We sell drive parts from a catalogue to university labs, technical colleges and small robot builders. They ask for two miniature strain wave reducers of size 14 for servo-driven arm joints: a slim one and a flat one.

1. Ratios: slim unit 100:1, flat unit nominally 50:1, within 5%.
2. Output torque, slim / flat: 5.4 / 3.7 N m rated at 2,000 rpm input, 19 / 12 N m at each start and stop, 35 / 23 N m momentarily.
3. Customers bolt the arm straight to the output. It must take a tilting moment of 20 N m without another bearing.
4. Backlash at most 30 arcsec.
5. Joints run all day, so nothing may have a limited fatigue life at rated torque.
6. Slim unit: at most 62 mm across and 28 mm long. Flat unit: at most 22 mm long over everything that stands out. The pair weighs at most 650 g.
7. The slim unit fits our existing plates. Motor side: six M3 on a 49 mm circle and a raised 42.5 mm register, 2 mm high. Output: ten M3 on a 25 mm circle and a 12 H7 register bore.
8. The flat unit likewise. Fixed side: twelve M2.5 on a 60 mm circle, with a 65 mm rim that centres the motor plate. Output: twelve M2.5 on a 42.5 mm circle.
9. Motor shafts: 8 mm with a 3 mm key (slim), 6 mm with a 2 mm key (flat). Customers fit their own motor with hand tools.
10. Grease stays in at any angle. The customer's plate closes the motor side.
11. 2,000 of each a year, at a works cost of at most 140 euros a unit. We are a small turning and grinding shop. We grind round surfaces only, cannot hob teeth this fine, and will buy no new machine for this.

# The design

**What the loads ask**

At 35 N m the slim unit's teeth carry 35 / 0.0175 = 2,000 N at the pitch circle. The flat unit's carry 23 / 0.0179 = 1,285 N. The thin toothed sleeve (the flexspline) bends twice per input turn, so 2,000 rpm gives 240,000 cycles an hour. Ten million pass in 42 hours, so the sleeve must stay below its endurance limit.

**A cup for the slim unit, a hat for the flat one**

The flexspline can close inward to a boss (a cup) or outward to a brim (a hat). The cup puts the output bearing behind the sleeve, so the unit is 55 mm across and 25 mm long. The hat puts the bearing round the sleeve: 65 mm across, 14.5 mm long.

One layout for both would save pieces, but fits neither way. A hat in the slim unit has 5.2 mm of radius between the 35.2 mm toothed rim and the M3 holes on the 49 mm circle. The square roller track takes 4.25 mm of that and leaves under 1 mm for two ring walls. The slim unit's cup, cut to the flat unit's 22 mm, leaves a hub 4.5 mm thick, less than its 5 mm of output thread.

**Teeth and ratio**

The rigid gear (the circular spline) has two teeth more than the flexspline. The cup has 200 and 202 teeth of module 0.175, which gives 100:1 with the output turning against the input. The hat has 100 and 102 of module 0.35. Its brim is bolted between housing and motor plate, so the circular spline is the output: 102 / 2 = 51:1, in the input's direction.

Both use the same 25 x 34 x 4 mm flexible ball bearing: one kind bought 4,000 times a year helps toward the 140 euros. The cam bends the sleeve out by 0.125 mm in the cup and 0.27 mm in the hat.

The shop cannot hob these teeth, so they are broached. But the wall out to the hat's brim stops a broach 8.6 mm behind the flexspline's teeth, so how these are cut still has to be worked out. The shop cannot grind an oval, so the cams are milled from C45. The flank arcs are chosen to tolerate that: they suit every wave up to one module, and the wave may be 0.015 mm low to 0.005 mm high. The two gears are paired by their sizes over pins.

**A sleeve that bends and still carries torque**

Both flexsplines are 42CrMo4 with a 0.2 mm tube. Shear in the cup's tube at 35 N m is 35,000 / (2π x 17.1² x 0.2) = 95 MPa. Its diaphragm is weakest on the 29 mm circle, where it is 0.15 mm thick: 35,000 / (2π x 14.5² x 0.15) = 177 MPa. The hat's diaphragm is 0.12 mm between the 41 and 47 mm circles and sees 73 MPa at most at 23 N m. Quenched and tempered, the steel yields in shear at about 0.58 x 650 = 377 MPa.

The wave decides fatigue. Plain bending of the rim at the mouth is E x t/2 x 3w/r². With E 206 GPa and r 17.2 mm that is 65 MPa in the cup (t 0.38, w 0.165) and 107 MPa in the hat (t 0.31, w 0.33). With the notch effect of the tooth roots I estimate 150 and 270 MPa, against about 330 MPa that the steel endures as turned. Peening adds to that. The diaphragms see about 160 and 220 MPa from the wave. Rated torque adds to all four figures and has yet to be worked in.

Teeth are cut while the blank is thick. Only then is it bored out and its wall thinned on a mandrel.

**One crossed row for the arm**

Two rows of 3 mm balls with a 0.5 mm land between them take 6.5 mm of length where one square roller track takes 3.7 mm. That adds a second groove to grind in each ring, and 2.8 mm that the flat unit may need for its cover. One row of crossed rollers, 3 x 2.8 mm, takes tilt from both sides. The grooves are cut straight into the housing and output rings. The cup body has only 2.7 mm between groove and bolt holes, which a bought bearing's outer ring would have to share with the wall round it.

Rollers could enter through a plug in the outer ring, but that puts a joint across a raceway. Each inner ring is instead split in the rollers' plane, and the row is laid in from above. The cup has 28 rollers on a 35.9 mm circle, the hat 40 on 51 mm.

Under 20 N m of tilt half of the cup's rollers work, so the peak axial load is 20 / (7 x 0.01795) = 159 N, or 225 N on the 45° roller. The outer groove bears on 2.0 mm of the roller's length, so that is about 1,640 MPa; hardened raceways take about 4,000 at standstill. The hat's peak is 111 N. The rings are 100Cr6, hardened only at the raceway, so the threads stay soft.

**Joints that must not slip**

Six M3 screws hold the cup's boss, hub cap and hub together. At 2 N m each pulls about 3.3 kN, so friction holds 6 x 3,300 x 0.15 x 0.0085 = 25 N m: enough for 19, not for 35. Two 3.01 mm dowels on the same 17 mm circle carry the full 35 N m at 2,060 N each, or 290 MPa of shear, where a hardened pin shears at about 900.

The hat needs no dowels. The customer's twelve M2.5 bolts, at 2 kN each, hold 108 N m at the brim and 76 N m at the output.

**Sealing and bought parts**

Bought parts are rollers, flexible bearings, FKM lip seals, NBR O-rings, screws and the cup's dowels. On each output side a lip seal closes the gap between the rings, and O-rings close three of the static joints. The cup's hub is solid in the middle. The hat is open there until the arm's plate covers it. There are no cables or hoses.

**Assembly and service**

1. Set the outer ring and first inner half on a stepped nest. Lay in every other roller, then the spacers, then the remaining rollers, and grease them.
2. Put on the other inner half. The hat's takes six M2 screws.
3. Cup: fit the flexspline, run its screws down by hand, press in the dowels, then tighten. Press in the seal, lay the O-ring, and add the circular spline with three sunk M2 screws.
4. Hat: press in the seal and screw on the circular spline over its O-ring. Then put the flexspline in from behind over the other O-ring. The countersunk screws of both get threadlocker.
5. Spring each flexible bearing onto its cam and bond it.

The customer slides the cam in flange first. Chamfers give 0.4 mm of lead-in against a rise of 0.135 or 0.28 mm. A sliding coupling would forgive a crooked motor but costs length, so the shaft carries the cam directly and the motor plate must run true. In the hat the motor is bolted on first, and the cam then goes on from the front. The customer checks that the two mesh zones lie opposite each other before running in.

**Check against the brief**

1. Ratios: met, 100:1 and 51:1 (2% off nominal).
2. Torque: the sleeves and joints worked above hold the momentary torques. Tooth skipping at those torques, fatigue from the 19 / 12 N m at each start and stop, and tooth load and the flexible bearing's life at rated torque are to be tested.
3. Tilt of 20 N m: met, 1,640 MPa at the worst roller. The screws that hold the split rings together see at most 4 x 20 / (6 x 0.0425) = 314 N each in the hat (M2) and 4 x 20 / (6 x 0.017) = 784 N in the cup (M3), below their preloads of about 1.4 kN (2.07 mm² at 660 MPa) and 3.3 kN.
4. Backlash: about 15 arcsec estimated, to be tested.
5. Fatigue: missed for the bearings, since any rolling bearing has a limited life; a worn flexible bearing is replaced together with its cam, a worn output bearing only with the whole unit, as its grooves are cut into the rings. Question to the buyer: may bearings be wear parts, changed after a stated number of hours? To be tested for the flexsplines, where the hat's tooth roots have the least margin.
6. Size: met. Slim 55 x 25 mm, flat 14.5 mm long with all its screw heads sunk. Mass: about 580 g for the pair, an estimate to be weighed. Length and mass must be checked again with the flat unit's cover.
7. Slim plates: met, with six 3.4 mm holes on 49 mm, a 42.5 x 2 mm register, ten M3 on 25 mm and a 12 H7 bore.
8. Flat plates: bolt circles (twelve M2.5 on 60 and on 42.5 mm), 65 mm rim and motor face met, but missed in the middle of the output. Both flanges are only 2.5 mm thick, so the heads of M2.5 cap screws would stand 2.5 mm out and the plates would need pockets. Six countersunk M2 screws, with heads 1.2 mm high, lie flush instead. The brim's four are on a 59 mm circle: on the 60 mm circle a 4.4 mm countersink leaves only 32.5 - 30 - 2.2 = 0.3 mm at the rim, all of which the edge's chamfer takes, where this one leaves 0.8 mm. The output's two leave 21.25 - 2.2 - 18.5 = 0.55 mm at the recess round the teeth and 24 - 21.25 - 2.2 = 0.55 mm at the rim. But the cam ends only 0.8 mm below the output face, so the shaft's screw stands out and the arm's plate needs room for it until that face moves forward, as point 10 asks.
9. Shafts: bores and keyways met (8 with 3 mm, 6 with 2 mm). Hand fitting is to be tested. Nothing in the units holds the cam along the shaft, so the customer needs a screw in the shaft's end.
10. Grease: to be tested on the slim unit. Missed on the flat unit by itself: its output side is open in the middle, so the arm's plate must close and seal that side too. The unit needs its own sealed cover, fitted after the cam and no higher than the output face, or the arm's plate would need a pocket for it. That face must move forward to clear the shaft's screw. How far, and what holds the cover, has to be worked out; with the other heads sunk 22 - 14.5 = 7.5 mm is free.
11. Cost: not costed, which must be done before release. Shared rollers, spacers and flexible bearings, milled cams and broached teeth serve it and need no new grinder or hob. Whether the shop's machines can broach, mill the cams and make the plastic spacers, or that work is bought in, has to be settled with the cost.

Other weak spots I accept: gears are paired, and the cup's hub, cap and flexspline stay a set once honed for the dowels. In the flat unit the arm's bolts may enter the bearing ring by only 4 mm. At 4.7 mm they would push on its other half: twelve bolts push with 24 kN, six M2 screws break at about 15 kN, and the arm could drop. So the threads end at 4 mm, 0.7 mm short of the split, and a long bolt jams in them. A jammed bolt doesn't clamp the arm, and one that is too short can tear out its thread. So the catalogue must state how far the bolts reach below the output face: through the 2.5 mm flange and 4 mm into the ring, 6.5 mm in all, to be worked out again when that face moves forward. What the threads hold, and that a long bolt does jam, has to be tested.

The model that follows doesn't have the flat unit's cover and forward output face yet. They, the cutting of its flexspline's teeth and the test of the arm's threads hold up that unit's release, and the costing and the buyer's answer on bearing life hold up both units'.

design.py (build123d, millimetres) builds the pieces and their assembly, and ends with product, the parts list, where each made piece names the folder of its shop programs. Its other words: bodies: what moves as one, the first standing still; joins: how the copies of a body hold; joints: a tree, each at 0 in the pose drawn; couples: gears, screws, belts and cables; order: each copy with the way it comes from, and how far; show: about six seconds of the product at work; stands: false if it is held, hung or bolted down; mounted: what a wall, door or bench holds; bends: pressed aside as the other moves; part_of: the larger machine; yearly: how many are made in a year; spec: the ratings, loads, sizes and flows of such a product; tools: tool points with their payload.

FILE: design.py
import math
from collections import namedtuple

from build123d import *

# Rings are drawn about Z, +Z toward the flexspline's mouth, z = 0 on the unit's front mounting face.
# The cup unit takes its motor in front and its load behind; the hat unit its motor on the brim and its load in front.

EDGE = 0.3  # lead-in on bores, spigots and outer edges
BREAK = 0.2  # on small edges
NICK = 0.1  # on the ends of thin walls
PILOT_PLAY = 0.01  # off the diameter of each spigot; spigots and their bores are ground

Screw = namedtuple("Screw", "d pitch length head_d key")  # ISO 4762
SPLINE_SCREW = Screw(2, 0.4, 8, 3.8, 1.5)
RING_SCREW = Screw(2, 0.4, 6, 3.8, 1.5)
HAT_SCREW = Screw(2, 0.4, 6, 3.8, 1.5)  # countersunk, ISO 14581; its length includes the head
FLOOR_SCREW = Screw(3, 0.5, 12, 5.5, 2.5)
Tapped = namedtuple("Tapped", "d pitch depth drilled")
M2_HOLE = Tapped(2, 0.4, 5, 6)
M25_HOLE = Tapped(2.5, 0.45, 4, 5)  # for the arm's bolts: the thread ends 0.7 short of the inner ring's split, the core hole runs through
M3_HOLE = Tapped(3, 0.5, 5, 6)
M2_CLEARANCE, SINK_D, SINK_DEPTH = 2.4, 4.3, 2.1  # for a sunk M2 cap screw
FLUSH_D = 4.4  # 90 degree countersink that takes in the whole head of a countersunk M2 screw

# Gear sets. The circular spline has two teeth more, and its pitch circle lies one module further out.
# wave: how far the cam bends the flexspline out over the ball row. The short sleeve flares, to 0.94 module at its mouth
# thinning: off the circular spline's teeth; it leaves about 15 arcsec of backlash. The two gears are paired by their sizes over pins
Gear = namedtuple("Gear", "module teeth pitch_d wave flank_angle thinning")
CUP_GEAR = Gear(0.175, 200, 35, 0.125, 8.5, 0.0015)
HAT_GEAR = Gear(0.35, 100, 35.1, 0.27, 8, 0.0055)
MORE_TEETH = 2
# Double-arc flanks that meet at flank_angle on the pitch circle; heights and radii in modules. The tip arcs follow the envelope that
# a tooth's paths share for all waves up to one module. So the straight teeth bear over their whole face, and the backlash
# stays under 30 arcsec with a wave 0.015 low to 0.005 high, which takes up the cam's tolerance and the bearing's play
ADDENDUM, SPLINE_ADDENDUM, DEDENDUM = 0.5, 0.45, 0.7
TIP_ARC, ROOT_ARC, ROOT_FILLET = 0.8, 1.6, 0.5
TOOTH_WIDTH = 4
FLEX_BORE = 34
# Reversed stress from the wave, in MPa: diaphragm 160 in the cup and 220 in the hat, tooth roots 150 and 270 at most.
# The steel endures 330 as turned (99% survive), and more once it is peened
FLEX_WALL = 0.2
FLEX_BEND = 0.8  # inner radius between the hat's tube and diaphragm, and between the cup's boss and diaphragm
RIM_RUN_OUT = 1  # from the toothed rim down to the tube

# Crossed roller output bearings: both units share roller and spacer. Each inner ring is split in the rollers' plane,
# so the row is laid in from above and no raceway has a joint across it
ROLLER_D, ROLLER_LENGTH = 3, 2.8
SPACER_SIDE, SPACER_CORNER, SPACER_LENGTH, SADDLE_D = 2.4, 0.3, 1.8, 3.1
SPACER_WEB = 0.98  # leaves 0.4 of slack in each row, pushed together; the spacers are sorted by it
# From the roller's centre to a groove's apex. The rollers are picked by grade for a light preload; drawn with play
VEE = ROLLER_D / math.sqrt(2) + 0.005
VEE_RELIEF = 0.8  # run-out for the grinding wheel in the outer rings
RING_GAP = 0.3  # from the pitch circle to each ring
SEAL_WIDTH, SEAL_SEAT, SEAL_PRESS = 3, 3.2, 0.2  # springless lip seals, rubber-covered and oversize in their seats
CORD, CORD_ROOM = 1, 0.75  # O-rings, squeezed 25%
FINE_CORD, FINE_CORD_ROOM = 0.6, 0.45
# cap: the side of the inner ring's half that goes on last; case: how deep each ring's raceway is hardened before it is ground
Race = namedtuple("Race", "pitch_d z rollers cap outer_case inner_case")

# Cup unit
CUP_D = 55
CUP_PILOT_D, CUP_FRONT = 42.5, 2  # centres the motor adapter
CUP_SEAM = -6
CUP_BACK = -22.5
CUP_CHAMFER = 0.7
CUP_BOLT_CIRCLE, CUP_BOLTS, CUP_BOLT_HOLE = 49, 6, 3.4  # for M3, ISO 273 medium
SPLINE_SCREWS = 3  # hold the unit together until it is mounted
CUP_SPIGOT_D, CUP_SPIGOT_SEAT = 42, 2
CUP_RACE = Race(35.9, -15.5, 28, 1, 1.2, 0.8)
CUP_SEAL_D, HUB_D = 38, 31
FLOOR, FLOOR_BEND = -7.5, 0.5
BOSS_D, BOSS_BACK = 23, -11.5
FLOOR_ROOT, CUP_DIAPHRAGM, CUP_THIN_D = 0.25, 0.15, 29  # thickest at the boss, thinnest on this circle
FLOOR_HOLE_D = 11  # centres the flexspline and the hub's cap on the hub's nose
NOSE_END, NOSE_BORE, NOSE_FLOOR = -8, 9.4, -12
FLOOR_CIRCLE, FLOOR_SCREWS, FLOOR_SCREW_HOLE = 17, 6, 3.4
# Two oversize dowels on the screws' circle, tight in hub, cap and boss, carry the momentary 35 N m without the screws' friction
# (290 MPa of shear). Their holes are honed through the three pieces screwed together, which then stay a set
DOWEL_D, DOWEL_LENGTH, DOWELS = 3.01, 12, 2
DOWEL_HOLE, DOWEL_GRIP, DOWEL_ROOM = 3, 3, 0.5  # grip and room in the boss, where the hole is blind
HUB_BACK = -23
OUTPUT_CIRCLE, OUTPUT_HOLES = 25, 10  # M3
OUTPUT_PILOT_D, OUTPUT_PILOT_DEPTH = 12, 3  # H7

# Hat unit
HAT_D = 65  # the brim's rim centres the motor adapter
HAT_SEAM = -10.5
HAT_BACK = -13
HAT_BOLT_CIRCLE, HAT_BOLTS, HAT_BOLT_HOLE = 60, 12, 2.9  # for M2.5, ISO 273 medium
BRIM_SCREW_CIRCLE, BRIM_SCREWS, BRIM_SCREW_ANGLE = 59, 4, 60  # midway between the brim's bore and rim, for the countersinks
HAT_SEAL_D, HAT_SPLINE_D = 55, 48
HAT_FRONT, HAT_MOUTH = 1.5, 1
HAT_RECESS_D = 37  # clears the tooth roots and leaves 0.55 beside the countersinks
HAT_SPLINE_CIRCLE, HAT_SPLINE_HOLE = 42.5, 2.7  # for M2.5, ISO 273 fine
HAT_SPLINE_SCREWS, HAT_SPLINE_SCREW_ANGLE = 2, 90
HAT_SPLINE_SEAT = -1
HAT_SPIGOT_D, HAT_SPIGOT_END = 38.2, HAT_MOUTH - TOOTH_WIDTH - FINE_CORD_ROOM
HAT_RACE = Race(51, -5.7, 40, -1, 0.5, 0.5)
HAT_SHOULDER, HAT_INNER_BACK, HAT_INNER_BORE = -3.5, -10.7, 36.4
RING_SPIGOT, RING_SCREWS = 2, 6  # centre and hold the inner ring's cap
BRIM_BORE, LIP_END = 53, -8.9  # the brim's lip centres it in the outer ring
DIAPHRAGM_BACK, BRIM_FILLET = -11.8, 0.6
HAT_DIAPHRAGM, HAT_THIN_DS, BRIM_ROOT = 0.12, (41, 47), 0.14  # thinnest between these circles, thicker toward tube and brim

# Wave generators: drawn about the ball row, the long axis and the keyway on +X, +Z toward the flexspline's mouth
WAVE_BORE, WAVE_WIDTH = 25, 4  # flexible bearing 25 x 34
WAVE_PLAY = 0.02  # in the flexspline, and at the short axis on the cam, where retaining compound fills it
WAVE_D = FLEX_BORE - WAVE_PLAY
BALL_D, BALLS, BALL_CIRCLE = 3.175, 23, 29.5
GROOVE_R = 0.515 * BALL_D
RING_WALL = 0.9
CAGE_WALL, CAGE_BACK, CAGE_PRONG, POCKET_D = 1.6, 2.5, 1.1, 3.3
CAM_CIRCLE, CAM_HOLES = 17, 4
SHOULDER_D, CAGE_ROOM = 26.4, 0.3
# Motor shaft bores H7 with DIN 6885 keyways. The flange goes in first, so nothing stands out of the unit;
# it stops the bearing, and on the hat's cam also keeps the cage in
Cam = namedtuple("Cam", "gear bore key_width key_top thread pitch flange_d flange_back")
CUP_CAM = Cam(CUP_GEAR, 8, 3, 5.4, 3, 0.5, SHOULDER_D, -2.6)
HAT_CAM = Cam(HAT_GEAR, 6, 2, 4, 2.5, 0.45, 29.8, -3.7)
WAVE_DEPTH = 0.3  # the fitted bearing lies this far below the flexspline's mouth; the teeth run free from 0 to 0.9
BALL_ROW = WAVE_DEPTH + WAVE_WIDTH / 2

Stand = namedtuple("Stand", "x y height yaw spin phase ahead lean key over clear")
CUP_STAND = Stand(0, 0, CUP_D / 2, 0, -25, 36.85, 11.5, 52, 70, 0, 15)
HAT_STAND = Stand(-40, 57, HAT_D / 2, 20, -4, 15.92, 6.7, 20, -88, 180, 7.5)


def polar(radius, degrees):
    return radius * math.cos(math.radians(degrees)), radius * math.sin(math.radians(degrees))


def circle_of(diameter, count, start=0):
    return [polar(diameter / 2, start + 360 * k / count) for k in range(count)]


def between(count):
    """The start angle of a hole circle that has +X midway between two holes."""
    return 180 / count


CUP_BOLTS_AT = circle_of(CUP_BOLT_CIRCLE, CUP_BOLTS, between(CUP_BOLTS))
SPLINE_SCREWS_AT = circle_of(CUP_BOLT_CIRCLE, SPLINE_SCREWS, between(SPLINE_SCREWS))
FLOOR_SCREWS_AT = circle_of(FLOOR_CIRCLE, FLOOR_SCREWS)
DOWELS_AT = circle_of(FLOOR_CIRCLE, DOWELS, between(FLOOR_SCREWS))
OUTPUT_HOLES_AT = circle_of(OUTPUT_CIRCLE, OUTPUT_HOLES)
HAT_BOLTS_AT = circle_of(HAT_BOLT_CIRCLE, HAT_BOLTS, between(HAT_BOLTS))
BRIM_SCREWS_AT = circle_of(BRIM_SCREW_CIRCLE, BRIM_SCREWS, BRIM_SCREW_ANGLE)
HAT_SPLINE_BOLTS_AT = circle_of(HAT_SPLINE_CIRCLE, HAT_BOLTS, between(HAT_BOLTS))
HAT_SPLINE_SCREWS_AT = circle_of(HAT_SPLINE_CIRCLE, HAT_SPLINE_SCREWS, HAT_SPLINE_SCREW_ANGLE)
RING_SCREWS_AT = circle_of(HAT_SPLINE_CIRCLE, RING_SCREWS)
CAM_HOLES_AT = circle_of(CAM_CIRCLE, CAM_HOLES, between(CAM_HOLES))


def broken(corners):
    """Corners (r, z) with their edges broken: a third number chamfers a square corner, or rounds it if negative.
    Gives (point, centre), where centre is that of the arc that ends in the point, or None after a straight line."""
    path = []
    for before, (r, z, *size), after in zip(corners[-1:] + corners[:-1], corners, corners[1:] + corners[:1]):
        here = Vector(r, z)
        if size:
            start, end = (here + (Vector(*other[:2]) - here).normalized() * abs(size[0]) for other in (before, after))
            path += [(start, None), (end, start + end - here if size[0] < 0 else None)]
        else:
            path.append((here, None))
    return path


def half_section(corners, plane=Plane.XZ):
    """A sketch through the corners, to be revolved."""
    path = broken(corners)
    with BuildSketch() as section:
        with BuildLine():
            for (start, _), (end, centre) in zip(path[-1:] + path[:-1], path):
                if centre is None:
                    Line(start, end)
                else:
                    ThreePointArc(start, centre + (start + end - 2 * centre) / math.sqrt(2), end)
        make_face()
    return plane * section.sketch


def vee(race):
    """An outer raceway's corners from back to front."""
    r, mouth, slot = race.pitch_d / 2, VEE - RING_GAP, VEE_RELIEF / 2
    back = [(RING_GAP, -mouth), (VEE - slot, -slot), (VEE, -slot)]
    return [(r + out, race.z + z) for out, z in back + [(out, -z) for out, z in back[::-1]]]


def half_vee(race, side):
    """The raceway on one half of an inner ring, from the split to its rim. side: 1 on the front half, -1 on the back one."""
    return [(race.pitch_d / 2 - VEE, race.z), (land(race, -1), race.z + side * (VEE - RING_GAP))]


def land(race, side):
    """side: 1 the outer ring's bore, -1 the inner ring's rim."""
    return race.pitch_d / 2 + side * RING_GAP


def tapped_hole(hole):
    """The thread, and the core hole below it, from z = 0 down."""
    core = (hole.d - hole.pitch) / 2
    cone = core / math.tan(math.radians(70))
    with BuildPart(mode=Mode.PRIVATE) as room:
        revolve(half_section([(0, 0), (hole.d / 2, 0), (hole.d / 2, -hole.depth), (core, -hole.depth), (core, -hole.drilled), (0, -hole.drilled - cone)]), Axis.Z)
    return room.part


def face_at(z, up=1):
    return Location((0, 0, z), (0, 0, 0) if up > 0 else (0, 180, 0))


def spots(places, z, up=1):
    return [Pos(x, y) * face_at(z, up) for x, y in places]


def tip_d(gear):
    return gear.pitch_d + 2 * ADDENDUM * gear.module


def spline_bore(gear):
    return gear.pitch_d + 2 * (1 - SPLINE_ADDENDUM) * gear.module


def rise(gear):
    """Of the flexible bearing's oval, which also takes up its play in the flexspline."""
    return gear.wave + WAVE_PLAY / 2


def cam_oval(gear):
    """Half axes. The bearing's ring bears on the ends of the long one; the bond's play lies at the short one."""
    return WAVE_BORE / 2 + rise(gear), WAVE_BORE / 2 - rise(gear) - WAVE_PLAY


def tooth_count(gear, inner):
    return gear.teeth + MORE_TEETH * inner


def gap_flank(gear, inner, steps=2):
    """One side of a tooth gap, along root fillet, root arc and tip arc, as (radius, degrees from the gap's middle), in so many steps an arc.
    inner: of the circular spline, whose teeth point inward; else of the flexspline."""
    pitch_r, outward = gear.pitch_d / 2 + gear.module * inner, -1 if inner else 1
    half_gap = math.pi * pitch_r / tooth_count(gear, inner) / 2 + gear.thinning / 2 * inner
    on_pitch = Vector(polar(1, -gear.flank_angle))  # x across the gap, y toward the tips
    root_end = math.degrees(math.asin((ROOT_FILLET - DEDENDUM + ROOT_ARC * on_pitch.Y) / (ROOT_ARC - ROOT_FILLET)))
    tip_end = math.degrees(math.asin(on_pitch.Y - (SPLINE_ADDENDUM if inner else ADDENDUM) / TIP_ARC))
    fillet_centre = Vector(polar(ROOT_ARC - ROOT_FILLET, root_end)) - on_pitch * ROOT_ARC
    arcs = [(fillet_centre, ROOT_FILLET, -90, root_end), (-on_pitch * ROOT_ARC, ROOT_ARC, root_end, -gear.flank_angle),
            (on_pitch * TIP_ARC, -TIP_ARC, -gear.flank_angle, tip_end)]
    flank = [fillet_centre - Vector(0, ROOT_FILLET)]
    for centre, radius, start, end in arcs:
        flank += [centre + Vector(polar(radius, start + (end - start) * (k + 1) / steps)) for k in range(steps)]
    return [(pitch_r + outward * p.Y * gear.module, math.degrees((half_gap + p.X * gear.module) / pitch_r)) for p in flank]


def gap_start(gear, inner):
    """The flexspline has a tooth on +X, the circular spline a gap."""
    return 0 if inner else between(gear.teeth)


def tooth_gaps(gear, inner, mouth):
    """All gaps, straight from end to end, each open a little way past the tips."""
    flank = gap_flank(gear, inner)
    opening = (flank[-1][0] + (-1 if inner else 1) * gear.module, flank[-1][1])
    with BuildPart(mode=Mode.PRIVATE) as room:
        with BuildSketch(Plane.XY.offset(mouth)):
            with BuildLine():
                left, right = ([polar(r, side * angle) for r, angle in [*flank, opening]] for side in (1, -1))
                for points in (left, right):
                    for k in (0, 2, 4):
                        ThreePointArc(*points[k:k + 3])
                Polyline(left[-2], left[-1], right[-1], right[-2])
                Line(left[0], right[0])
            make_face()
        extrude(amount=TOOTH_WIDTH + RIM_RUN_OUT * (not inner), dir=(0, 0, -1))
    return [place * room.part for place in PolarLocations(0, tooth_count(gear, inner), gap_start(gear, inner)).local_locations]


def toothed_rim(gear, mouth):
    """Corners of a flexspline's outside, from the mouth down to the tube."""
    tip, end = tip_d(gear) / 2, mouth - TOOTH_WIDTH
    return [(tip, mouth, NICK), (tip, end), (FLEX_BORE / 2 + FLEX_WALL, end - RIM_RUN_OUT)]


def make_cup_body():
    """The output bearing's outer ring."""
    bore, seat, seal = land(CUP_RACE, 1), CUP_SEAM - CUP_SPIGOT_SEAT, CUP_BACK + SEAL_SEAT
    with BuildPart() as body:
        revolve(half_section([
            (CUP_SPIGOT_D / 2, CUP_SEAM, EDGE), (CUP_D / 2, CUP_SEAM, EDGE), (CUP_D / 2, CUP_BACK, EDGE),
            (CUP_SEAL_D / 2, CUP_BACK, EDGE), (CUP_SEAL_D / 2, seal), (bore, seal, BREAK),
            *vee(CUP_RACE), (bore, seat, EDGE), (CUP_SPIGOT_D / 2, seat)]), Axis.Z)
        with Locations(spots(CUP_BOLTS_AT, CUP_SEAM)):
            Hole(CUP_BOLT_HOLE / 2)
        with Locations(spots(SPLINE_SCREWS_AT, CUP_SEAM)):
            add(tapped_hole(M2_HOLE), mode=Mode.SUBTRACT)
    return body.part


def make_cup_hub():
    """The back half of the output bearing's inner ring, closed in the middle to keep the grease in"""
    rim, shoulder, pilot = land(CUP_RACE, -1), CUP_BACK + SEAL_SEAT + EDGE, HUB_BACK + OUTPUT_PILOT_DEPTH
    nose = (FLOOR_HOLE_D - PILOT_PLAY) / 2
    with BuildPart() as hub:
        revolve(half_section([
            (0, NOSE_FLOOR), (0, pilot), (OUTPUT_PILOT_D / 2, pilot), (OUTPUT_PILOT_D / 2, HUB_BACK, EDGE),
            (HUB_D / 2, HUB_BACK, EDGE), (HUB_D / 2, shoulder), (rim, shoulder, BREAK), *half_vee(CUP_RACE, -1)[::-1],
            (nose, CUP_RACE.z), (nose, NOSE_END, EDGE), (NOSE_BORE / 2, NOSE_END, BREAK), (NOSE_BORE / 2, NOSE_FLOOR)]), Axis.Z)
        with Locations(spots(FLOOR_SCREWS_AT, CUP_RACE.z) + spots(OUTPUT_HOLES_AT, HUB_BACK, -1)):
            add(tapped_hole(M3_HOLE), mode=Mode.SUBTRACT)
        with Locations(spots(DOWELS_AT, HUB_BACK, -1)):
            CounterSinkHole(DOWEL_HOLE / 2, DOWEL_HOLE / 2 + EDGE, counter_sink_angle=90)
    return hub.part


def make_cup_hub_cap():
    """The front half of the inner ring. The floor screws clamp it between hub and flexspline"""
    with BuildPart() as cap:
        revolve(half_section([
            (FLOOR_HOLE_D / 2, CUP_RACE.z, EDGE), *half_vee(CUP_RACE, 1), (land(CUP_RACE, -1), BOSS_BACK, EDGE),
            (FLOOR_HOLE_D / 2, BOSS_BACK, BREAK)]), Axis.Z)
        with Locations(spots(FLOOR_SCREWS_AT, BOSS_BACK)):
            Hole(FLOOR_SCREW_HOLE / 2)
        with Locations(spots(DOWELS_AT, BOSS_BACK)):
            Hole(DOWEL_HOLE / 2)
    return cap.part


def make_cup_spline():
    """The circular spline, which is also the motor flange."""
    bore, relief, spigot = spline_bore(CUP_GEAR) / 2, land(CUP_RACE, 1), (CUP_SPIGOT_D - PILOT_PLAY) / 2
    end, teeth_end = CUP_SEAM - CUP_SPIGOT_SEAT + CORD_ROOM, CUP_FRONT - TOOTH_WIDTH
    with BuildPart() as spline:
        revolve(half_section([
            (bore, CUP_FRONT), (CUP_PILOT_D / 2, CUP_FRONT, EDGE), (CUP_PILOT_D / 2, 0), (CUP_D / 2, 0, CUP_CHAMFER),
            (CUP_D / 2, CUP_SEAM, BREAK), (spigot, CUP_SEAM), (spigot, end, BREAK), (relief, end, EDGE),
            (relief, teeth_end), (bore, teeth_end, BREAK)]), Axis.Z)
        with Locations(spots(CUP_BOLTS_AT, 0)):
            Hole(CUP_BOLT_HOLE / 2)
        with Locations(spots(SPLINE_SCREWS_AT, 0)):
            CounterBoreHole(M2_CLEARANCE / 2, SINK_D / 2, SINK_DEPTH)
        add(tooth_gaps(CUP_GEAR, True, CUP_FRONT), mode=Mode.SUBTRACT)
    return spline.part


def cup_diaphragm():
    """Corners of its back, from the tube in to the boss."""
    boss, root = BOSS_D / 2, FLOOR - FLOOR_ROOT
    tube, corner = FLEX_BORE / 2 + FLEX_WALL, FLOOR_BEND + FLEX_WALL
    return [(tube, FLOOR - FLEX_WALL, -corner), (tube - corner - NICK, FLOOR - FLEX_WALL), (CUP_THIN_D / 2, FLOOR - CUP_DIAPHRAGM),
            (boss + FLEX_BEND + NICK, root), (boss, root, -FLEX_BEND)]


def make_cup_flexspline():
    bore = FLEX_BORE / 2
    with BuildPart() as flexspline:
        revolve(half_section([
            (bore, CUP_FRONT, NICK), *toothed_rim(CUP_GEAR, CUP_FRONT), *cup_diaphragm(), (BOSS_D / 2, BOSS_BACK, EDGE),
            (FLOOR_HOLE_D / 2, BOSS_BACK, EDGE), (FLOOR_HOLE_D / 2, FLOOR, BREAK), (bore, FLOOR, -FLOOR_BEND)]), Axis.Z)
        with Locations(spots(FLOOR_SCREWS_AT, FLOOR)):
            Hole(FLOOR_SCREW_HOLE / 2)
        with Locations(spots(DOWELS_AT, BOSS_BACK, -1)):
            Hole(DOWEL_HOLE / 2, DOWEL_GRIP + DOWEL_ROOM)
        add(tooth_gaps(CUP_GEAR, False, CUP_FRONT), mode=Mode.SUBTRACT)
    return flexspline.part


def make_hat_outer_ring():
    bore, seat = land(HAT_RACE, 1), LIP_END + CORD_ROOM
    with BuildPart() as ring:
        revolve(half_section([
            (HAT_SEAL_D / 2, 0, EDGE), (HAT_D / 2, 0, EDGE), (HAT_D / 2, HAT_SEAM, EDGE),
            (HAT_SEAL_D / 2, HAT_SEAM, EDGE), (HAT_SEAL_D / 2, seat), (bore, seat, BREAK),
            *vee(HAT_RACE), (bore, -SEAL_SEAT, BREAK), (HAT_SEAL_D / 2, -SEAL_SEAT)]), Axis.Z)
        with Locations(spots(HAT_BOLTS_AT, 0)):
            Hole(HAT_BOLT_HOLE / 2)
        with Locations(spots(BRIM_SCREWS_AT, HAT_SEAM, -1)):
            add(tapped_hole(M2_HOLE), mode=Mode.SUBTRACT)
    return ring.part


def make_hat_inner_ring():
    """The front half of the inner ring. It carries the circular spline; the load's twelve bolts pass through that and 4 deep into it.
    Their threads end there, so a long bolt jams before it can push the cap off"""
    bore, spigot, end = HAT_INNER_BORE / 2, (HAT_SPIGOT_D - PILOT_PLAY) / 2, HAT_RACE.z - RING_SPIGOT
    with BuildPart() as ring:
        revolve(half_section([
            (HAT_SPIGOT_D / 2, HAT_SPLINE_SEAT, EDGE), (HAT_SPIGOT_D / 2, HAT_SPIGOT_END), (bore, HAT_SPIGOT_END, NICK),
            (bore, end, NICK), (spigot, end, EDGE), (spigot, HAT_RACE.z), *half_vee(HAT_RACE, 1),
            (land(HAT_RACE, -1), HAT_SHOULDER, BREAK), (HAT_SPLINE_D / 2, HAT_SHOULDER), (HAT_SPLINE_D / 2, HAT_SPLINE_SEAT, EDGE)]), Axis.Z)
        with Locations(spots(HAT_SPLINE_BOLTS_AT, HAT_SPLINE_SEAT)):
            add(tapped_hole(M25_HOLE), mode=Mode.SUBTRACT)
        with Locations(spots(HAT_SPLINE_SCREWS_AT, HAT_SPLINE_SEAT)):
            Hole(HAT_SCREW.d / 2)
        with Locations(spots(RING_SCREWS_AT, HAT_SPLINE_SEAT)):
            Hole(RING_SCREW.d / 2)
    return ring.part


def make_hat_ring_cap():
    """The back half of the inner ring"""
    bore, seat = HAT_INNER_BORE / 2, HAT_RACE.z - RING_SPIGOT - BREAK
    with BuildPart() as cap:
        revolve(half_section([
            (HAT_SPIGOT_D / 2, HAT_RACE.z, EDGE), *half_vee(HAT_RACE, -1), (land(HAT_RACE, -1), HAT_INNER_BACK, EDGE),
            (bore, HAT_INNER_BACK, EDGE), (bore, seat, NICK), (HAT_SPIGOT_D / 2, seat)]), Axis.Z)
        with Locations(spots(RING_SCREWS_AT, HAT_INNER_BACK, -1)):
            CounterBoreHole(M2_CLEARANCE / 2, SINK_D / 2, SINK_DEPTH)
    return cap.part


def make_hat_spline():
    """The end of its spigot presses an O-ring into the inner ring's pilot."""
    bore, spigot, end = spline_bore(HAT_GEAR) / 2, (HAT_SPIGOT_D - PILOT_PLAY) / 2, HAT_MOUTH - TOOTH_WIDTH
    with BuildPart() as spline:
        revolve(half_section([
            (bore, HAT_MOUTH), (HAT_RECESS_D / 2, HAT_MOUTH), (HAT_RECESS_D / 2, HAT_FRONT, NICK),
            (HAT_SPLINE_D / 2, HAT_FRONT, EDGE), (HAT_SPLINE_D / 2, HAT_SPLINE_SEAT, BREAK),
            (spigot, HAT_SPLINE_SEAT), (spigot, end, NICK), (bore, end, BREAK)]), Axis.Z)
        with Locations(spots(HAT_SPLINE_BOLTS_AT, HAT_FRONT)):
            Hole(HAT_SPLINE_HOLE / 2)
        with Locations(spots(HAT_SPLINE_SCREWS_AT, HAT_FRONT)):
            CounterSinkHole(M2_CLEARANCE / 2, FLUSH_D / 2, counter_sink_angle=90)
        add(tooth_gaps(HAT_GEAR, True, HAT_MOUTH), mode=Mode.SUBTRACT)
    return spline.part


def hat_diaphragm():
    """Corners of its front, from the tube out to the brim's lip."""
    tube, thick, root = FLEX_BORE / 2 + FLEX_WALL, DIAPHRAGM_BACK + FLEX_WALL, DIAPHRAGM_BACK + BRIM_ROOT
    return [(tube, thick, -FLEX_BEND), (tube + FLEX_BEND + BREAK, thick), *((d / 2, DIAPHRAGM_BACK + HAT_DIAPHRAGM) for d in HAT_THIN_DS),
            (BRIM_BORE / 2 - BRIM_FILLET - NICK, root), (BRIM_BORE / 2, root, -BRIM_FILLET)]


def make_hat_flexspline():
    """The lip in front of the brim is 0.75 into its bore before it meets the O-ring, which it then presses."""
    bore, lip = FLEX_BORE / 2, (HAT_SEAL_D - PILOT_PLAY) / 2
    with BuildPart() as flexspline:
        revolve(half_section([
            (bore, HAT_MOUTH, NICK), *toothed_rim(HAT_GEAR, HAT_MOUTH), *hat_diaphragm(), (BRIM_BORE / 2, LIP_END),
            (lip, LIP_END, EDGE), (lip, HAT_SEAM), (HAT_D / 2, HAT_SEAM, BREAK), (HAT_D / 2, HAT_BACK, EDGE),
            (BRIM_BORE / 2, HAT_BACK, EDGE), (BRIM_BORE / 2, DIAPHRAGM_BACK, -BRIM_FILLET),
            (bore, DIAPHRAGM_BACK, -FLEX_BEND - FLEX_WALL)]), Axis.Z)
        with Locations(spots(HAT_BOLTS_AT, HAT_SEAM)):
            Hole(HAT_BOLT_HOLE / 2)
        with Locations(spots(BRIM_SCREWS_AT, HAT_BACK, -1)):
            CounterSinkHole(M2_CLEARANCE / 2, FLUSH_D / 2, counter_sink_angle=90)
        add(tooth_gaps(HAT_GEAR, False, HAT_MOUTH), mode=Mode.SUBTRACT)
    return flexspline.part


def make_spacer():
    """Square like the raceway, with room in it to seat fully on both rollers, and a saddle for each"""
    with BuildPart() as spacer:
        with BuildSketch():
            RectangleRounded(SPACER_SIDE, SPACER_SIDE, SPACER_CORNER)
        extrude(amount=SPACER_LENGTH / 2, both=True)
        for side, way in ((1, (0, 90, 0)), (-1, (90, 0, 0))):
            with Locations((0, 0, side * (SPACER_WEB + SADDLE_D) / 2)):
                Cylinder(SADDLE_D / 2, 2 * SPACER_SIDE, rotation=way, mode=Mode.SUBTRACT)
    return spacer.part


def wave_cam(cam):
    """An oval seat for the flexible bearing, between a lead-in and a flange. The shop grinds rounds only, so the oval is milled"""
    half = WAVE_WIDTH / 2
    with BuildPart() as disc:
        with BuildSketch():
            Ellipse(*cam_oval(cam.gear))
        extrude(amount=half, both=True)
        chamfer(disc.edges().sort_by(Axis.Z)[-1], BREAK)
        flange = [(SHOULDER_D / 2, -half)]
        if cam.flange_d > SHOULDER_D:
            flange += [(d / 2, -CAGE_BACK - CAGE_ROOM) for d in (SHOULDER_D, cam.flange_d)]
        revolve(half_section([(0, -half), *flange, (cam.flange_d / 2, cam.flange_back, BREAK), (0, cam.flange_back)]), Axis.Z)
        for z, up in ((cam.flange_back, -1), (half, 1)):
            with Locations(face_at(z, up)):
                CounterSinkHole(cam.bore / 2, cam.bore / 2 + EDGE, counter_sink_angle=90)
            with Locations(spots(CAM_HOLES_AT, z, up)):
                CounterSinkHole(cam.thread / 2, cam.thread / 2 + BREAK, counter_sink_angle=90)
        with BuildSketch():
            Rectangle(cam.key_top, cam.key_width, align=(Align.MIN, Align.CENTER))
        extrude(amount=cam.flange_back, both=True, mode=Mode.SUBTRACT)
    return disc.part


def make_cup_cam():
    return wave_cam(CUP_CAM)


def make_hat_cam():
    return wave_cam(HAT_CAM)


def wave_ring(gear, side):
    """A ring of the flexible bearing, oval as it sits on the cam. side: 1 the outer, -1 the inner.
    The outer one's chamfer and the flexspline's make a lead-in of 0.4, more than either wave."""
    middle, half = BALL_CIRCLE / 2, WAVE_WIDTH / 2
    seat = (WAVE_D if side > 0 else WAVE_BORE) / 2 + rise(gear)
    with BuildPart() as ring:
        with BuildLine() as track:
            EllipticalCenterArc((0, 0), middle + rise(gear), middle - rise(gear), start_angle=0, arc_size=360)
        with BuildSketch(Plane.XZ):
            shoulder = seat - side * RING_WALL
            add(half_section([(seat, -half, EDGE), (seat, half, EDGE), (shoulder, half), (shoulder, -half)], Plane.XY))
            with Locations((middle + rise(gear) - side * (GROOVE_R - BALL_D / 2), 0)):
                Circle(GROOVE_R, mode=Mode.SUBTRACT)
        sweep(path=track.line, is_frenet=True)
    return ring.part


def make_cage():
    """A crown with its closed back on -Z, toward the cam's flange. The pockets are radial, so the balls can follow the oval."""
    with BuildPart() as cage:
        with BuildSketch(Plane.XY.offset(-CAGE_BACK)):
            Circle((BALL_CIRCLE + CAGE_WALL) / 2)
            Circle((BALL_CIRCLE - CAGE_WALL) / 2, mode=Mode.SUBTRACT)
        extrude(amount=CAGE_PRONG + CAGE_BACK)
        with PolarLocations(BALL_CIRCLE / 2, BALLS):
            Cylinder(POCKET_D / 2, 2 * CAGE_WALL, rotation=(0, 90, 0), mode=Mode.SUBTRACT)
    return cage.part


def make_ball():
    with BuildPart() as ball:
        Sphere(BALL_D / 2)
    return ball.part


def make_roller():
    with BuildPart() as roller:
        Cylinder(ROLLER_D / 2, ROLLER_LENGTH)
        chamfer(roller.edges().filter_by(GeomType.CIRCLE), BREAK)
    return roller.part


def lip_seal(shaft_d, outside_d):
    """The closed face is on z = 0; a dust lip and the grease lip press on the shaft."""
    r, out = shaft_d / 2, (outside_d + SEAL_PRESS) / 2
    with BuildPart() as seal:
        revolve(half_section([
            (out, 0, BREAK), (out, -SEAL_WIDTH, EDGE), (out - 0.8, -SEAL_WIDTH), (out - 0.8, -1), (r + 1.3, -1),
            (r + 0.7, -2.5), (r + 0.2, -2.5), (r - 0.15, -2), (r + 0.5, -0.9), (r - 0.05, -0.4), (r - 0.05, -0.1),
            (r + 0.9, -0.3), (r + 1.1, 0)]), Axis.Z)
    return seal.part


def o_ring(outside_d, cord=CORD):
    with BuildPart() as ring:
        Torus((outside_d - cord) / 2, cord / 2)
    return ring.part


def make_dowel():
    with BuildPart() as dowel:
        Cylinder(DOWEL_D / 2, DOWEL_LENGTH, align=(Align.CENTER, Align.CENTER, Align.MAX))
        chamfer(dowel.edges().filter_by(GeomType.CIRCLE), EDGE)
    return dowel.part


def cap_screw(size):
    with BuildPart() as screw:
        revolve(half_section([(0, -size.length), (size.d / 2, -size.length, 0.12 * size.d), (size.d / 2, 0),
                              (size.head_d / 2, 0), (size.head_d / 2, size.d, -0.1 * size.d), (0, size.d)]), Axis.Z)
        with BuildSketch(Plane.XY.offset(size.d)):
            RegularPolygon(size.key / 2, 6, major_radius=False)
        extrude(amount=-0.55 * size.d, mode=Mode.SUBTRACT)
    return screw.part


def sunk_screw(size):
    """Countersunk, with the head's top on z = 0. Its six-lobed socket is drawn as a hexagon."""
    with BuildPart() as screw:
        revolve(half_section([(0, -size.length), (size.d / 2, -size.length, 0.12 * size.d), (size.d / 2, (size.d - FLUSH_D) / 2),
                              (size.head_d / 2, (size.head_d - FLUSH_D) / 2), (size.head_d / 2, 0), (0, 0)]), Axis.Z)
        with BuildSketch():
            RegularPolygon(size.key / 2, 6, major_radius=False)
        extrude(amount=-0.3 * size.d, mode=Mode.SUBTRACT)
    return screw.part


def footing(stand):
    return Pos(stand.x, stand.y) * Rot(0, 0, stand.yaw)


def fixed_side(stand):
    return footing(stand) * Pos(0, 0, stand.height) * Rot(90, 0, 0) * Rot(0, 0, stand.spin)


def output_side(stand):
    return fixed_side(stand) * Rot(0, 0, stand.phase)


def resting_height(stand, gear):
    across, along = polar(1, stand.key)
    rim = math.hypot((WAVE_D / 2 + rise(gear)) * along, (WAVE_D / 2 - rise(gear)) * across)
    upright, back = polar(1, stand.lean)
    return rim * upright + WAVE_WIDTH / 2 * back - EDGE * min(upright, back)


def leaning(stand, gear):
    return footing(stand) * Pos(0, -stand.ahead, resting_height(stand, gear)) * Rot(90 - stand.lean, 0, 0) * Rot(0, 0, stand.key) * Rot(stand.over, 0, 0)


def roller_angle(race, k):
    return 360 * k / race.rollers


def roller_places(race):
    return [Rot(0, 0, roller_angle(race, k)) * Pos(race.pitch_d / 2, 0, race.z) * Rot(0, 45 * (-1) ** k, 0) for k in range(race.rollers)]


def spacer_places(race):
    """Each lies on the shortest line between its two rollers' axes, which is tilted and runs inside the pitch circle."""
    across, splay = polar(1, roller_angle(race, 0.5))
    r, tilt = race.pitch_d / 2 * across / (1 + splay ** 2), math.degrees(math.atan(splay))
    return [Rot(0, 0, roller_angle(race, k + 0.5)) * Pos(r, 0, race.z) * Rot(tilt * (-1) ** k, 45 * (-1) ** k, 0) * Rot(-90, 0, 0) for k in range(race.rollers)]


def ball_places(gear):
    a, b = BALL_CIRCLE / 2 + rise(gear), BALL_CIRCLE / 2 - rise(gear)
    return [Pos(x * (r := a * b / math.hypot(b * x, a * y)), y * r) for x, y in circle_of(2, BALLS)]


cup, cup_out, cup_wave = fixed_side(CUP_STAND), output_side(CUP_STAND), leaning(CUP_STAND, CUP_GEAR)
hat, hat_out, hat_wave = fixed_side(HAT_STAND), output_side(HAT_STAND), leaning(HAT_STAND, HAT_GEAR)

if __name__ == "__main__":
    roller, spacer, ball, cage, dowel = make_roller(), make_spacer(), make_ball(), make_cage(), make_dowel()
    spline_screw, floor_screw, ring_screw = map(cap_screw, (SPLINE_SCREW, FLOOR_SCREW, RING_SCREW))
    hat_screw = sunk_screw(HAT_SCREW)
    assembly = Compound(children=[
        cup * make_cup_body(),  # Cup body-1
        cup_out * make_cup_hub(),  # Cup hub-1
        cup_out * make_cup_hub_cap(),  # Cup hub cap-1
        cup * face_at(CUP_BACK + SEAL_SEAT - SEAL_WIDTH, -1) * lip_seal(HUB_D, CUP_SEAL_D),  # Cup seal-1
        *[cup_out * place * dowel for place in spots(DOWELS_AT, BOSS_BACK + DOWEL_GRIP)],  # Dowel
        cup_out * make_cup_flexspline(),  # Cup flexspline-1
        *[cup_out * place * floor_screw for place in spots(FLOOR_SCREWS_AT, FLOOR)],  # Floor screw
        cup * Pos(0, 0, CUP_SEAM - CUP_SPIGOT_SEAT + CORD_ROOM / 2) * o_ring(CUP_SPIGOT_D),  # Cup O-ring-1
        cup * make_cup_spline(),  # Cup circular spline-1
        *[cup * place * spline_screw for place in spots(SPLINE_SCREWS_AT, -SINK_DEPTH)],  # Spline screw
        hat * make_hat_outer_ring(),  # Hat outer ring-1
        hat_out * make_hat_inner_ring(),  # Hat inner ring-1
        hat_out * make_hat_ring_cap(),  # Hat ring cap-1
        *[hat_out * place * ring_screw for place in spots(RING_SCREWS_AT, HAT_INNER_BACK + SINK_DEPTH, -1)],  # Ring screw
        hat * face_at(SEAL_WIDTH - SEAL_SEAT) * lip_seal(HAT_SPLINE_D, HAT_SEAL_D),  # Hat seal-1
        hat_out * Pos(0, 0, HAT_SPIGOT_END + FINE_CORD_ROOM / 2) * o_ring(HAT_SPIGOT_D, FINE_CORD),  # Spline O-ring-1
        hat_out * make_hat_spline(),  # Hat circular spline-1
        *[hat_out * place * hat_screw for place in spots(HAT_SPLINE_SCREWS_AT, HAT_FRONT)],  # Hat screw
        hat * Pos(0, 0, LIP_END + CORD_ROOM / 2) * o_ring(HAT_SEAL_D),  # Hat O-ring-1
        hat * make_hat_flexspline(),  # Hat flexspline-1
        *[hat * place * hat_screw for place in spots(BRIM_SCREWS_AT, HAT_BACK, -1)],  # Hat screw
        *[cup * place * roller for place in roller_places(CUP_RACE)],  # Roller
        *[hat * place * roller for place in roller_places(HAT_RACE)],  # Roller
        *[cup * place * spacer for place in spacer_places(CUP_RACE)],  # Spacer
        *[hat * place * spacer for place in spacer_places(HAT_RACE)],  # Spacer
        cup_wave * make_cup_cam(),  # Cup cam-1
        cup_wave * wave_ring(CUP_GEAR, -1),  # Cup wave inner ring-1
        cup_wave * wave_ring(CUP_GEAR, 1),  # Cup wave outer ring-1
        cup_wave * cage,  # Cup cage-1
        *[cup_wave * place * ball for place in ball_places(CUP_GEAR)],  # Cup ball
        hat_wave * make_hat_cam(),  # Hat cam-1
        hat_wave * wave_ring(HAT_GEAR, -1),  # Hat wave inner ring-1
        hat_wave * wave_ring(HAT_GEAR, 1),  # Hat wave outer ring-1
        hat_wave * cage,  # Hat cage-1
        *[hat_wave * place * ball for place in ball_places(HAT_GEAR)],  # Hat ball
    ])


def point(place, x=0, y=0, z=0):
    return [round(v, 4) for v in (place * Pos(x, y, z)).position]


def way(place, x=0, y=0, z=1):
    return [round(v, 6) for v in (place * Pos(x, y, z)).position - place.position]


def copies(name, count, after=0):
    return [f"{name}-{after + k + 1}" for k in range(count)]


def made(folder, material, finish, **more):
    return {"folder": folder, "material": material, "finish": finish, **more}


def flexible_bearing(unit, cage_colour):
    name = f"flexible ball bearing 25x34x4 P4 with nylon cage, for the {unit.lower()} unit"
    return {f"{unit} wave inner ring": {"bought": name, "material": RACE_STEEL, "finish": "steel"},
            f"{unit} wave outer ring": {"bought": name, "material": RACE_STEEL, "finish": "steel", "flexible": True},
            f"{unit} ball": {"bought": name, "material": RACE_STEEL, "finish": "chrome"},
            f"{unit} cage": {"bought": name, "material": "PA6", "finish": f"{cage_colour} plastic"}}


def wave_bearing(unit):
    return [f"{unit} wave outer ring-1", f"{unit} wave inner ring-1", f"{unit} cage-1", *copies(f"{unit} ball", BALLS)]


def upright(stand):
    return stand.lean - stand.over


def putting_in(unit, stand, gear, mouth):
    start = Vector(0, -stand.ahead, resting_height(stand, gear))
    end = Vector(0, BALL_ROW - mouth, stand.height)
    pivot = (start + end) / 2 + Vector(1, 0, 0).cross(end - start) / (2 * math.tan(math.radians(upright(stand) / 2)))
    return {"name": f"{unit} fitting", "type": "turn-slide", "on": "housings", "moves": f"{unit} wave ring", "loose": True,
            "at": point(footing(stand), *pivot), "about": way(footing(stand), 1, 0, 0), "axis": way(fixed_side(stand)),
            "range": {"slide": [0, stand.clear], "turn": sorted([0, upright(stand)])}, "after": {f"{unit} fitting.slide": stand.clear}}


def loading(race, frame, after):
    """The row is laid into the open raceway from the cap's side, with both rings on a stepped nest: first the rollers that lie
    across the way in, then a spacer against each side of them; the other rollers slide in between, along their own axes."""
    def laying(name, k, half=0, aside=0):
        here = frame * Rot(0, 0, roller_angle(race, k + half))
        path = [way(here, -ROLLER_LENGTH, 0, race.cap * ROLLER_LENGTH), way(here, z=race.cap * 15)]
        return {"put": [f"{name}-{after + k + 1}"], "path": [way(here, 0, aside, 0), *path] if aside else path}

    row = range(race.rollers)
    across = [(-1) ** k == race.cap for k in row]
    return [*(laying("Roller", k) for k in row if across[k]),
            *(laying("Spacer", k, 0.5, SPACER_LENGTH / 3 * (1 if across[k] else -1)) for k in row),
            *(laying("Roller", k) for k in row if not across[k])]


def put(names, frame, side, travel=30):
    return {"put": names, "from": way(frame, z=side), "travel": travel}


RACE_STEEL = "bearing steel 100Cr6"
GEAR_STEEL = "alloy steel 42CrMo4"
BLACK = "blackened steel"

product = {
    "name": "Miniature strain wave reducers, size 14: cup unit 100:1 and hat unit nominally 50:1",
    "yearly": 2000,
    "part_of": "servo motor axis of a robot",
    "pieces": {
        "Cup body": made("cup_body", RACE_STEEL, BLACK),
        "Cup hub": made("cup_hub", RACE_STEEL, BLACK),
        "Cup hub cap": made("cup_hub_cap", RACE_STEEL, BLACK),
        "Cup circular spline": made("cup_spline", GEAR_STEEL, BLACK),
        "Cup flexspline": made("cup_flexspline", GEAR_STEEL, "steel", flexible=True),
        "Cup cam": made("cup_cam", "steel C45", "steel"),
        "Hat outer ring": made("hat_outer_ring", RACE_STEEL, BLACK),
        "Hat inner ring": made("hat_inner_ring", RACE_STEEL, BLACK),
        "Hat ring cap": made("hat_ring_cap", RACE_STEEL, BLACK),
        "Hat circular spline": made("hat_spline", GEAR_STEEL, BLACK),
        "Hat flexspline": made("hat_flexspline", GEAR_STEEL, "steel", flexible=True),
        "Hat cam": made("hat_cam", "steel C45", "steel"),
        "Spacer": made("spacer", "PA6", "white plastic"),
        "Roller": {"bought": "roller 3x2.8 for crossed roller bearings, hardened, lapped and graded", "material": RACE_STEEL, "finish": "steel"},
        **flexible_bearing("Cup", "#d3d6c0"),
        **flexible_bearing("Hat", "#77703c"),
        # Sections this slim come from a seal maker's range for reducers, not from DIN 3760
        "Cup seal": {"bought": "lip seal 31x38x3 FKM", "material": "rubber FKM", "finish": "#80604e rubber"},
        "Hat seal": {"bought": "lip seal 48x55x3 FKM", "material": "rubber FKM", "finish": "#80604e rubber"},
        "Cup O-ring": {"bought": "ORING 40x1", "material": "rubber NBR"},
        "Hat O-ring": {"bought": "ORING 53x1", "material": "rubber NBR"},
        "Spline O-ring": {"bought": "ORING 37x0.6", "material": "rubber NBR"},
        "Dowel": {"bought": "oversize dowel pin 3.01x12, hardened and ground", "material": RACE_STEEL, "finish": "steel"},
        "Floor screw": {"bought": "ISO4762 M3x12 12.9 with locking patch", "finish": BLACK},
        "Spline screw": {"bought": "ISO4762 M2x8 12.9 with locking patch", "finish": BLACK},
        "Ring screw": {"bought": "ISO4762 M2x6 12.9 with locking patch", "finish": BLACK},
        "Hat screw": {"bought": "ISO14581 M2x6 A2-70", "finish": "steel"},
    },
    "bodies": {
        "housings": ["Cup body-1", "Hat outer ring-1"],
        "cup output": ["Cup hub-1", "Cup hub cap-1", "Cup flexspline-1", *copies("Dowel", DOWELS), *copies("Floor screw", FLOOR_SCREWS)],
        "hat output": ["Hat inner ring-1", "Hat ring cap-1", "Hat circular spline-1", "Spline O-ring-1",
                       *copies("Ring screw", RING_SCREWS), *copies("Hat screw", HAT_SPLINE_SCREWS)],
        "cup wave ring": ["Cup wave outer ring-1"],
        "hat wave ring": ["Hat wave outer ring-1"],
        "cup input": ["Cup cam-1", *wave_bearing("Cup")[1:]],
        "hat input": ["Hat cam-1", *wave_bearing("Hat")[1:]],
    },
    "joins": [
        ["Cup seal-1", "Cup body-1", "press"], ["Hat seal-1", "Hat outer ring-1", "press"],
        *([dowel, piece, "press"] for dowel in copies("Dowel", DOWELS) for piece in ("Cup hub-1", "Cup hub cap-1", "Cup flexspline-1")),
        ["Cup wave inner ring-1", "Cup cam-1", "glue"], ["Hat wave inner ring-1", "Hat cam-1", "glue"],
        # Threadlocker
        *([screw, "Hat inner ring-1", "glue"] for screw in copies("Hat screw", HAT_SPLINE_SCREWS)),
        *([screw, "Hat outer ring-1", "glue"] for screw in copies("Hat screw", BRIM_SCREWS, HAT_SPLINE_SCREWS)),
    ],
    "joints": [
        {"name": "cup output", "type": "hinge", "on": "housings", "moves": "cup output", "at": point(cup, z=CUP_RACE.z), "axis": way(cup)},
        {"name": "hat output", "type": "hinge", "on": "housings", "moves": "hat output", "at": point(hat, z=HAT_RACE.z), "axis": way(hat)},
        putting_in("cup", CUP_STAND, CUP_GEAR, CUP_FRONT),
        putting_in("hat", HAT_STAND, HAT_GEAR, HAT_MOUTH),
        {"name": "cup input", "type": "hinge", "on": "cup wave ring", "moves": "cup input", "at": point(cup_wave), "axis": way(cup_wave)},
        {"name": "hat input", "type": "hinge", "on": "hat wave ring", "moves": "hat input", "at": point(hat_wave), "axis": way(hat_wave)},
    ],
    # The cam has no teeth: it bends the flexspline's into the circular spline's. With its flexspline held, as here, the hat unit gives 51:1
    "couples": [
        {"follows": "cup output", "drive": "cup input", "ratio": -MORE_TEETH / CUP_GEAR.teeth, "between": ["Cup flexspline-1", "Cup cam-1"]},
        {"follows": "hat output", "drive": "hat input", "ratio": MORE_TEETH / (HAT_GEAR.teeth + MORE_TEETH), "between": ["Hat circular spline-1", "Hat cam-1"]},
    ],
    "bends": [["Cup flexspline-1", "Cup wave outer ring-1"], ["Hat flexspline-1", "Hat wave outer ring-1"]],
    # Raceways, teeth and flexible bearings are greased on the way, about 6 g a unit; the grease is not drawn
    "order": [
        {"put": ["Cup body-1"]},
        put(["Cup hub-1"], cup, -1),
        *loading(CUP_RACE, cup, 0),
        put(["Cup hub cap-1"], cup, 1),
        put(["Cup flexspline-1"], cup, 1),
        # The screws are only run down by hand at first, so the dowels can draw cap and flexspline into line while the boss
        # bears on an anvil. They are tightened, crosswise to 2 N m, once the dowels are in
        put(copies("Floor screw", FLOOR_SCREWS), cup, 1),
        put(copies("Dowel", DOWELS), cup, -1),
        put(["Cup seal-1"], cup, -1),
        put(["Cup O-ring-1"], cup, 1),
        put(["Cup circular spline-1"], cup, 1),
        put(copies("Spline screw", SPLINE_SCREWS), cup, 1),
        {"group": "hat unit", "steps": [
            {"put": ["Hat outer ring-1"]},
            put(["Hat inner ring-1"], hat, 1),
            *loading(HAT_RACE, hat, CUP_RACE.rollers),
            put(["Hat ring cap-1"], hat, -1),
            put(copies("Ring screw", RING_SCREWS), hat, -1),
            put(["Hat seal-1"], hat, 1),
            put(["Spline O-ring-1"], hat, 1),
            put(["Hat circular spline-1"], hat, 1),
            put(copies("Hat screw", HAT_SPLINE_SCREWS), hat, 1),
            put(["Hat O-ring-1"], hat, -1),
            put(["Hat flexspline-1"], hat, -1),
            put(copies("Hat screw", BRIM_SCREWS, HAT_SPLINE_SCREWS), hat, -1)]},
        {"put": ["@hat unit"], "from": [0, 0, 1], "travel": 70},
        {"group": "cup generator", "steps": [{"put": ["Cup cam-1"]}, put(wave_bearing("Cup"), cup_wave, 1)]},
        put(["@cup generator"], cup, 1),
        {"group": "hat generator", "steps": [{"put": ["Hat cam-1"]}, put(wave_bearing("Hat"), hat_wave, 1)]},
        {"put": ["@hat generator"], "path": [way(hat, z=10), [0, 0, 60]]},
    ],
    "show": [
        {"move": {"cup fitting.slide": CUP_STAND.clear, "hat fitting.slide": HAT_STAND.clear}, "seconds": 0.5},
        {"move": {"cup fitting.turn": upright(CUP_STAND), "hat fitting.turn": upright(HAT_STAND)}, "seconds": 1},
        {"move": {"cup fitting.slide": 0, "hat fitting.slide": 0}, "seconds": 0.8},
        {"move": {"cup input": 3600, "hat input": 3600}, "seconds": 4, "steady": True},
    ],
    "stands": False,
    "mounted": ["Cup body-1", "Hat outer ring-1"],
    # A reducer is rated in torque: these payloads are the rated torques on an arm of about 110
    "tools": [{"on": "Cup hub-1", "at": point(cup, z=HUB_BACK), "payload_kg": 5},
              {"on": "Hat circular spline-1", "at": point(hat, z=HAT_FRONT), "payload_kg": 3.5}],
    "spec": {
        "grams": 580,
        "loads": [{"joint": "cup output", "newton_metres": 35}, {"joint": "hat output", "newton_metres": 23}],
        "mates": [["Cup circular spline-1", f"PCD {CUP_BOLT_CIRCLE}"], ["Cup hub-1", f"PCD {OUTPUT_CIRCLE}"],
                  ["Hat outer ring-1", f"PCD {HAT_BOLT_CIRCLE}"], ["Hat circular spline-1", f"PCD {HAT_SPLINE_CIRCLE}"]],
    },
}
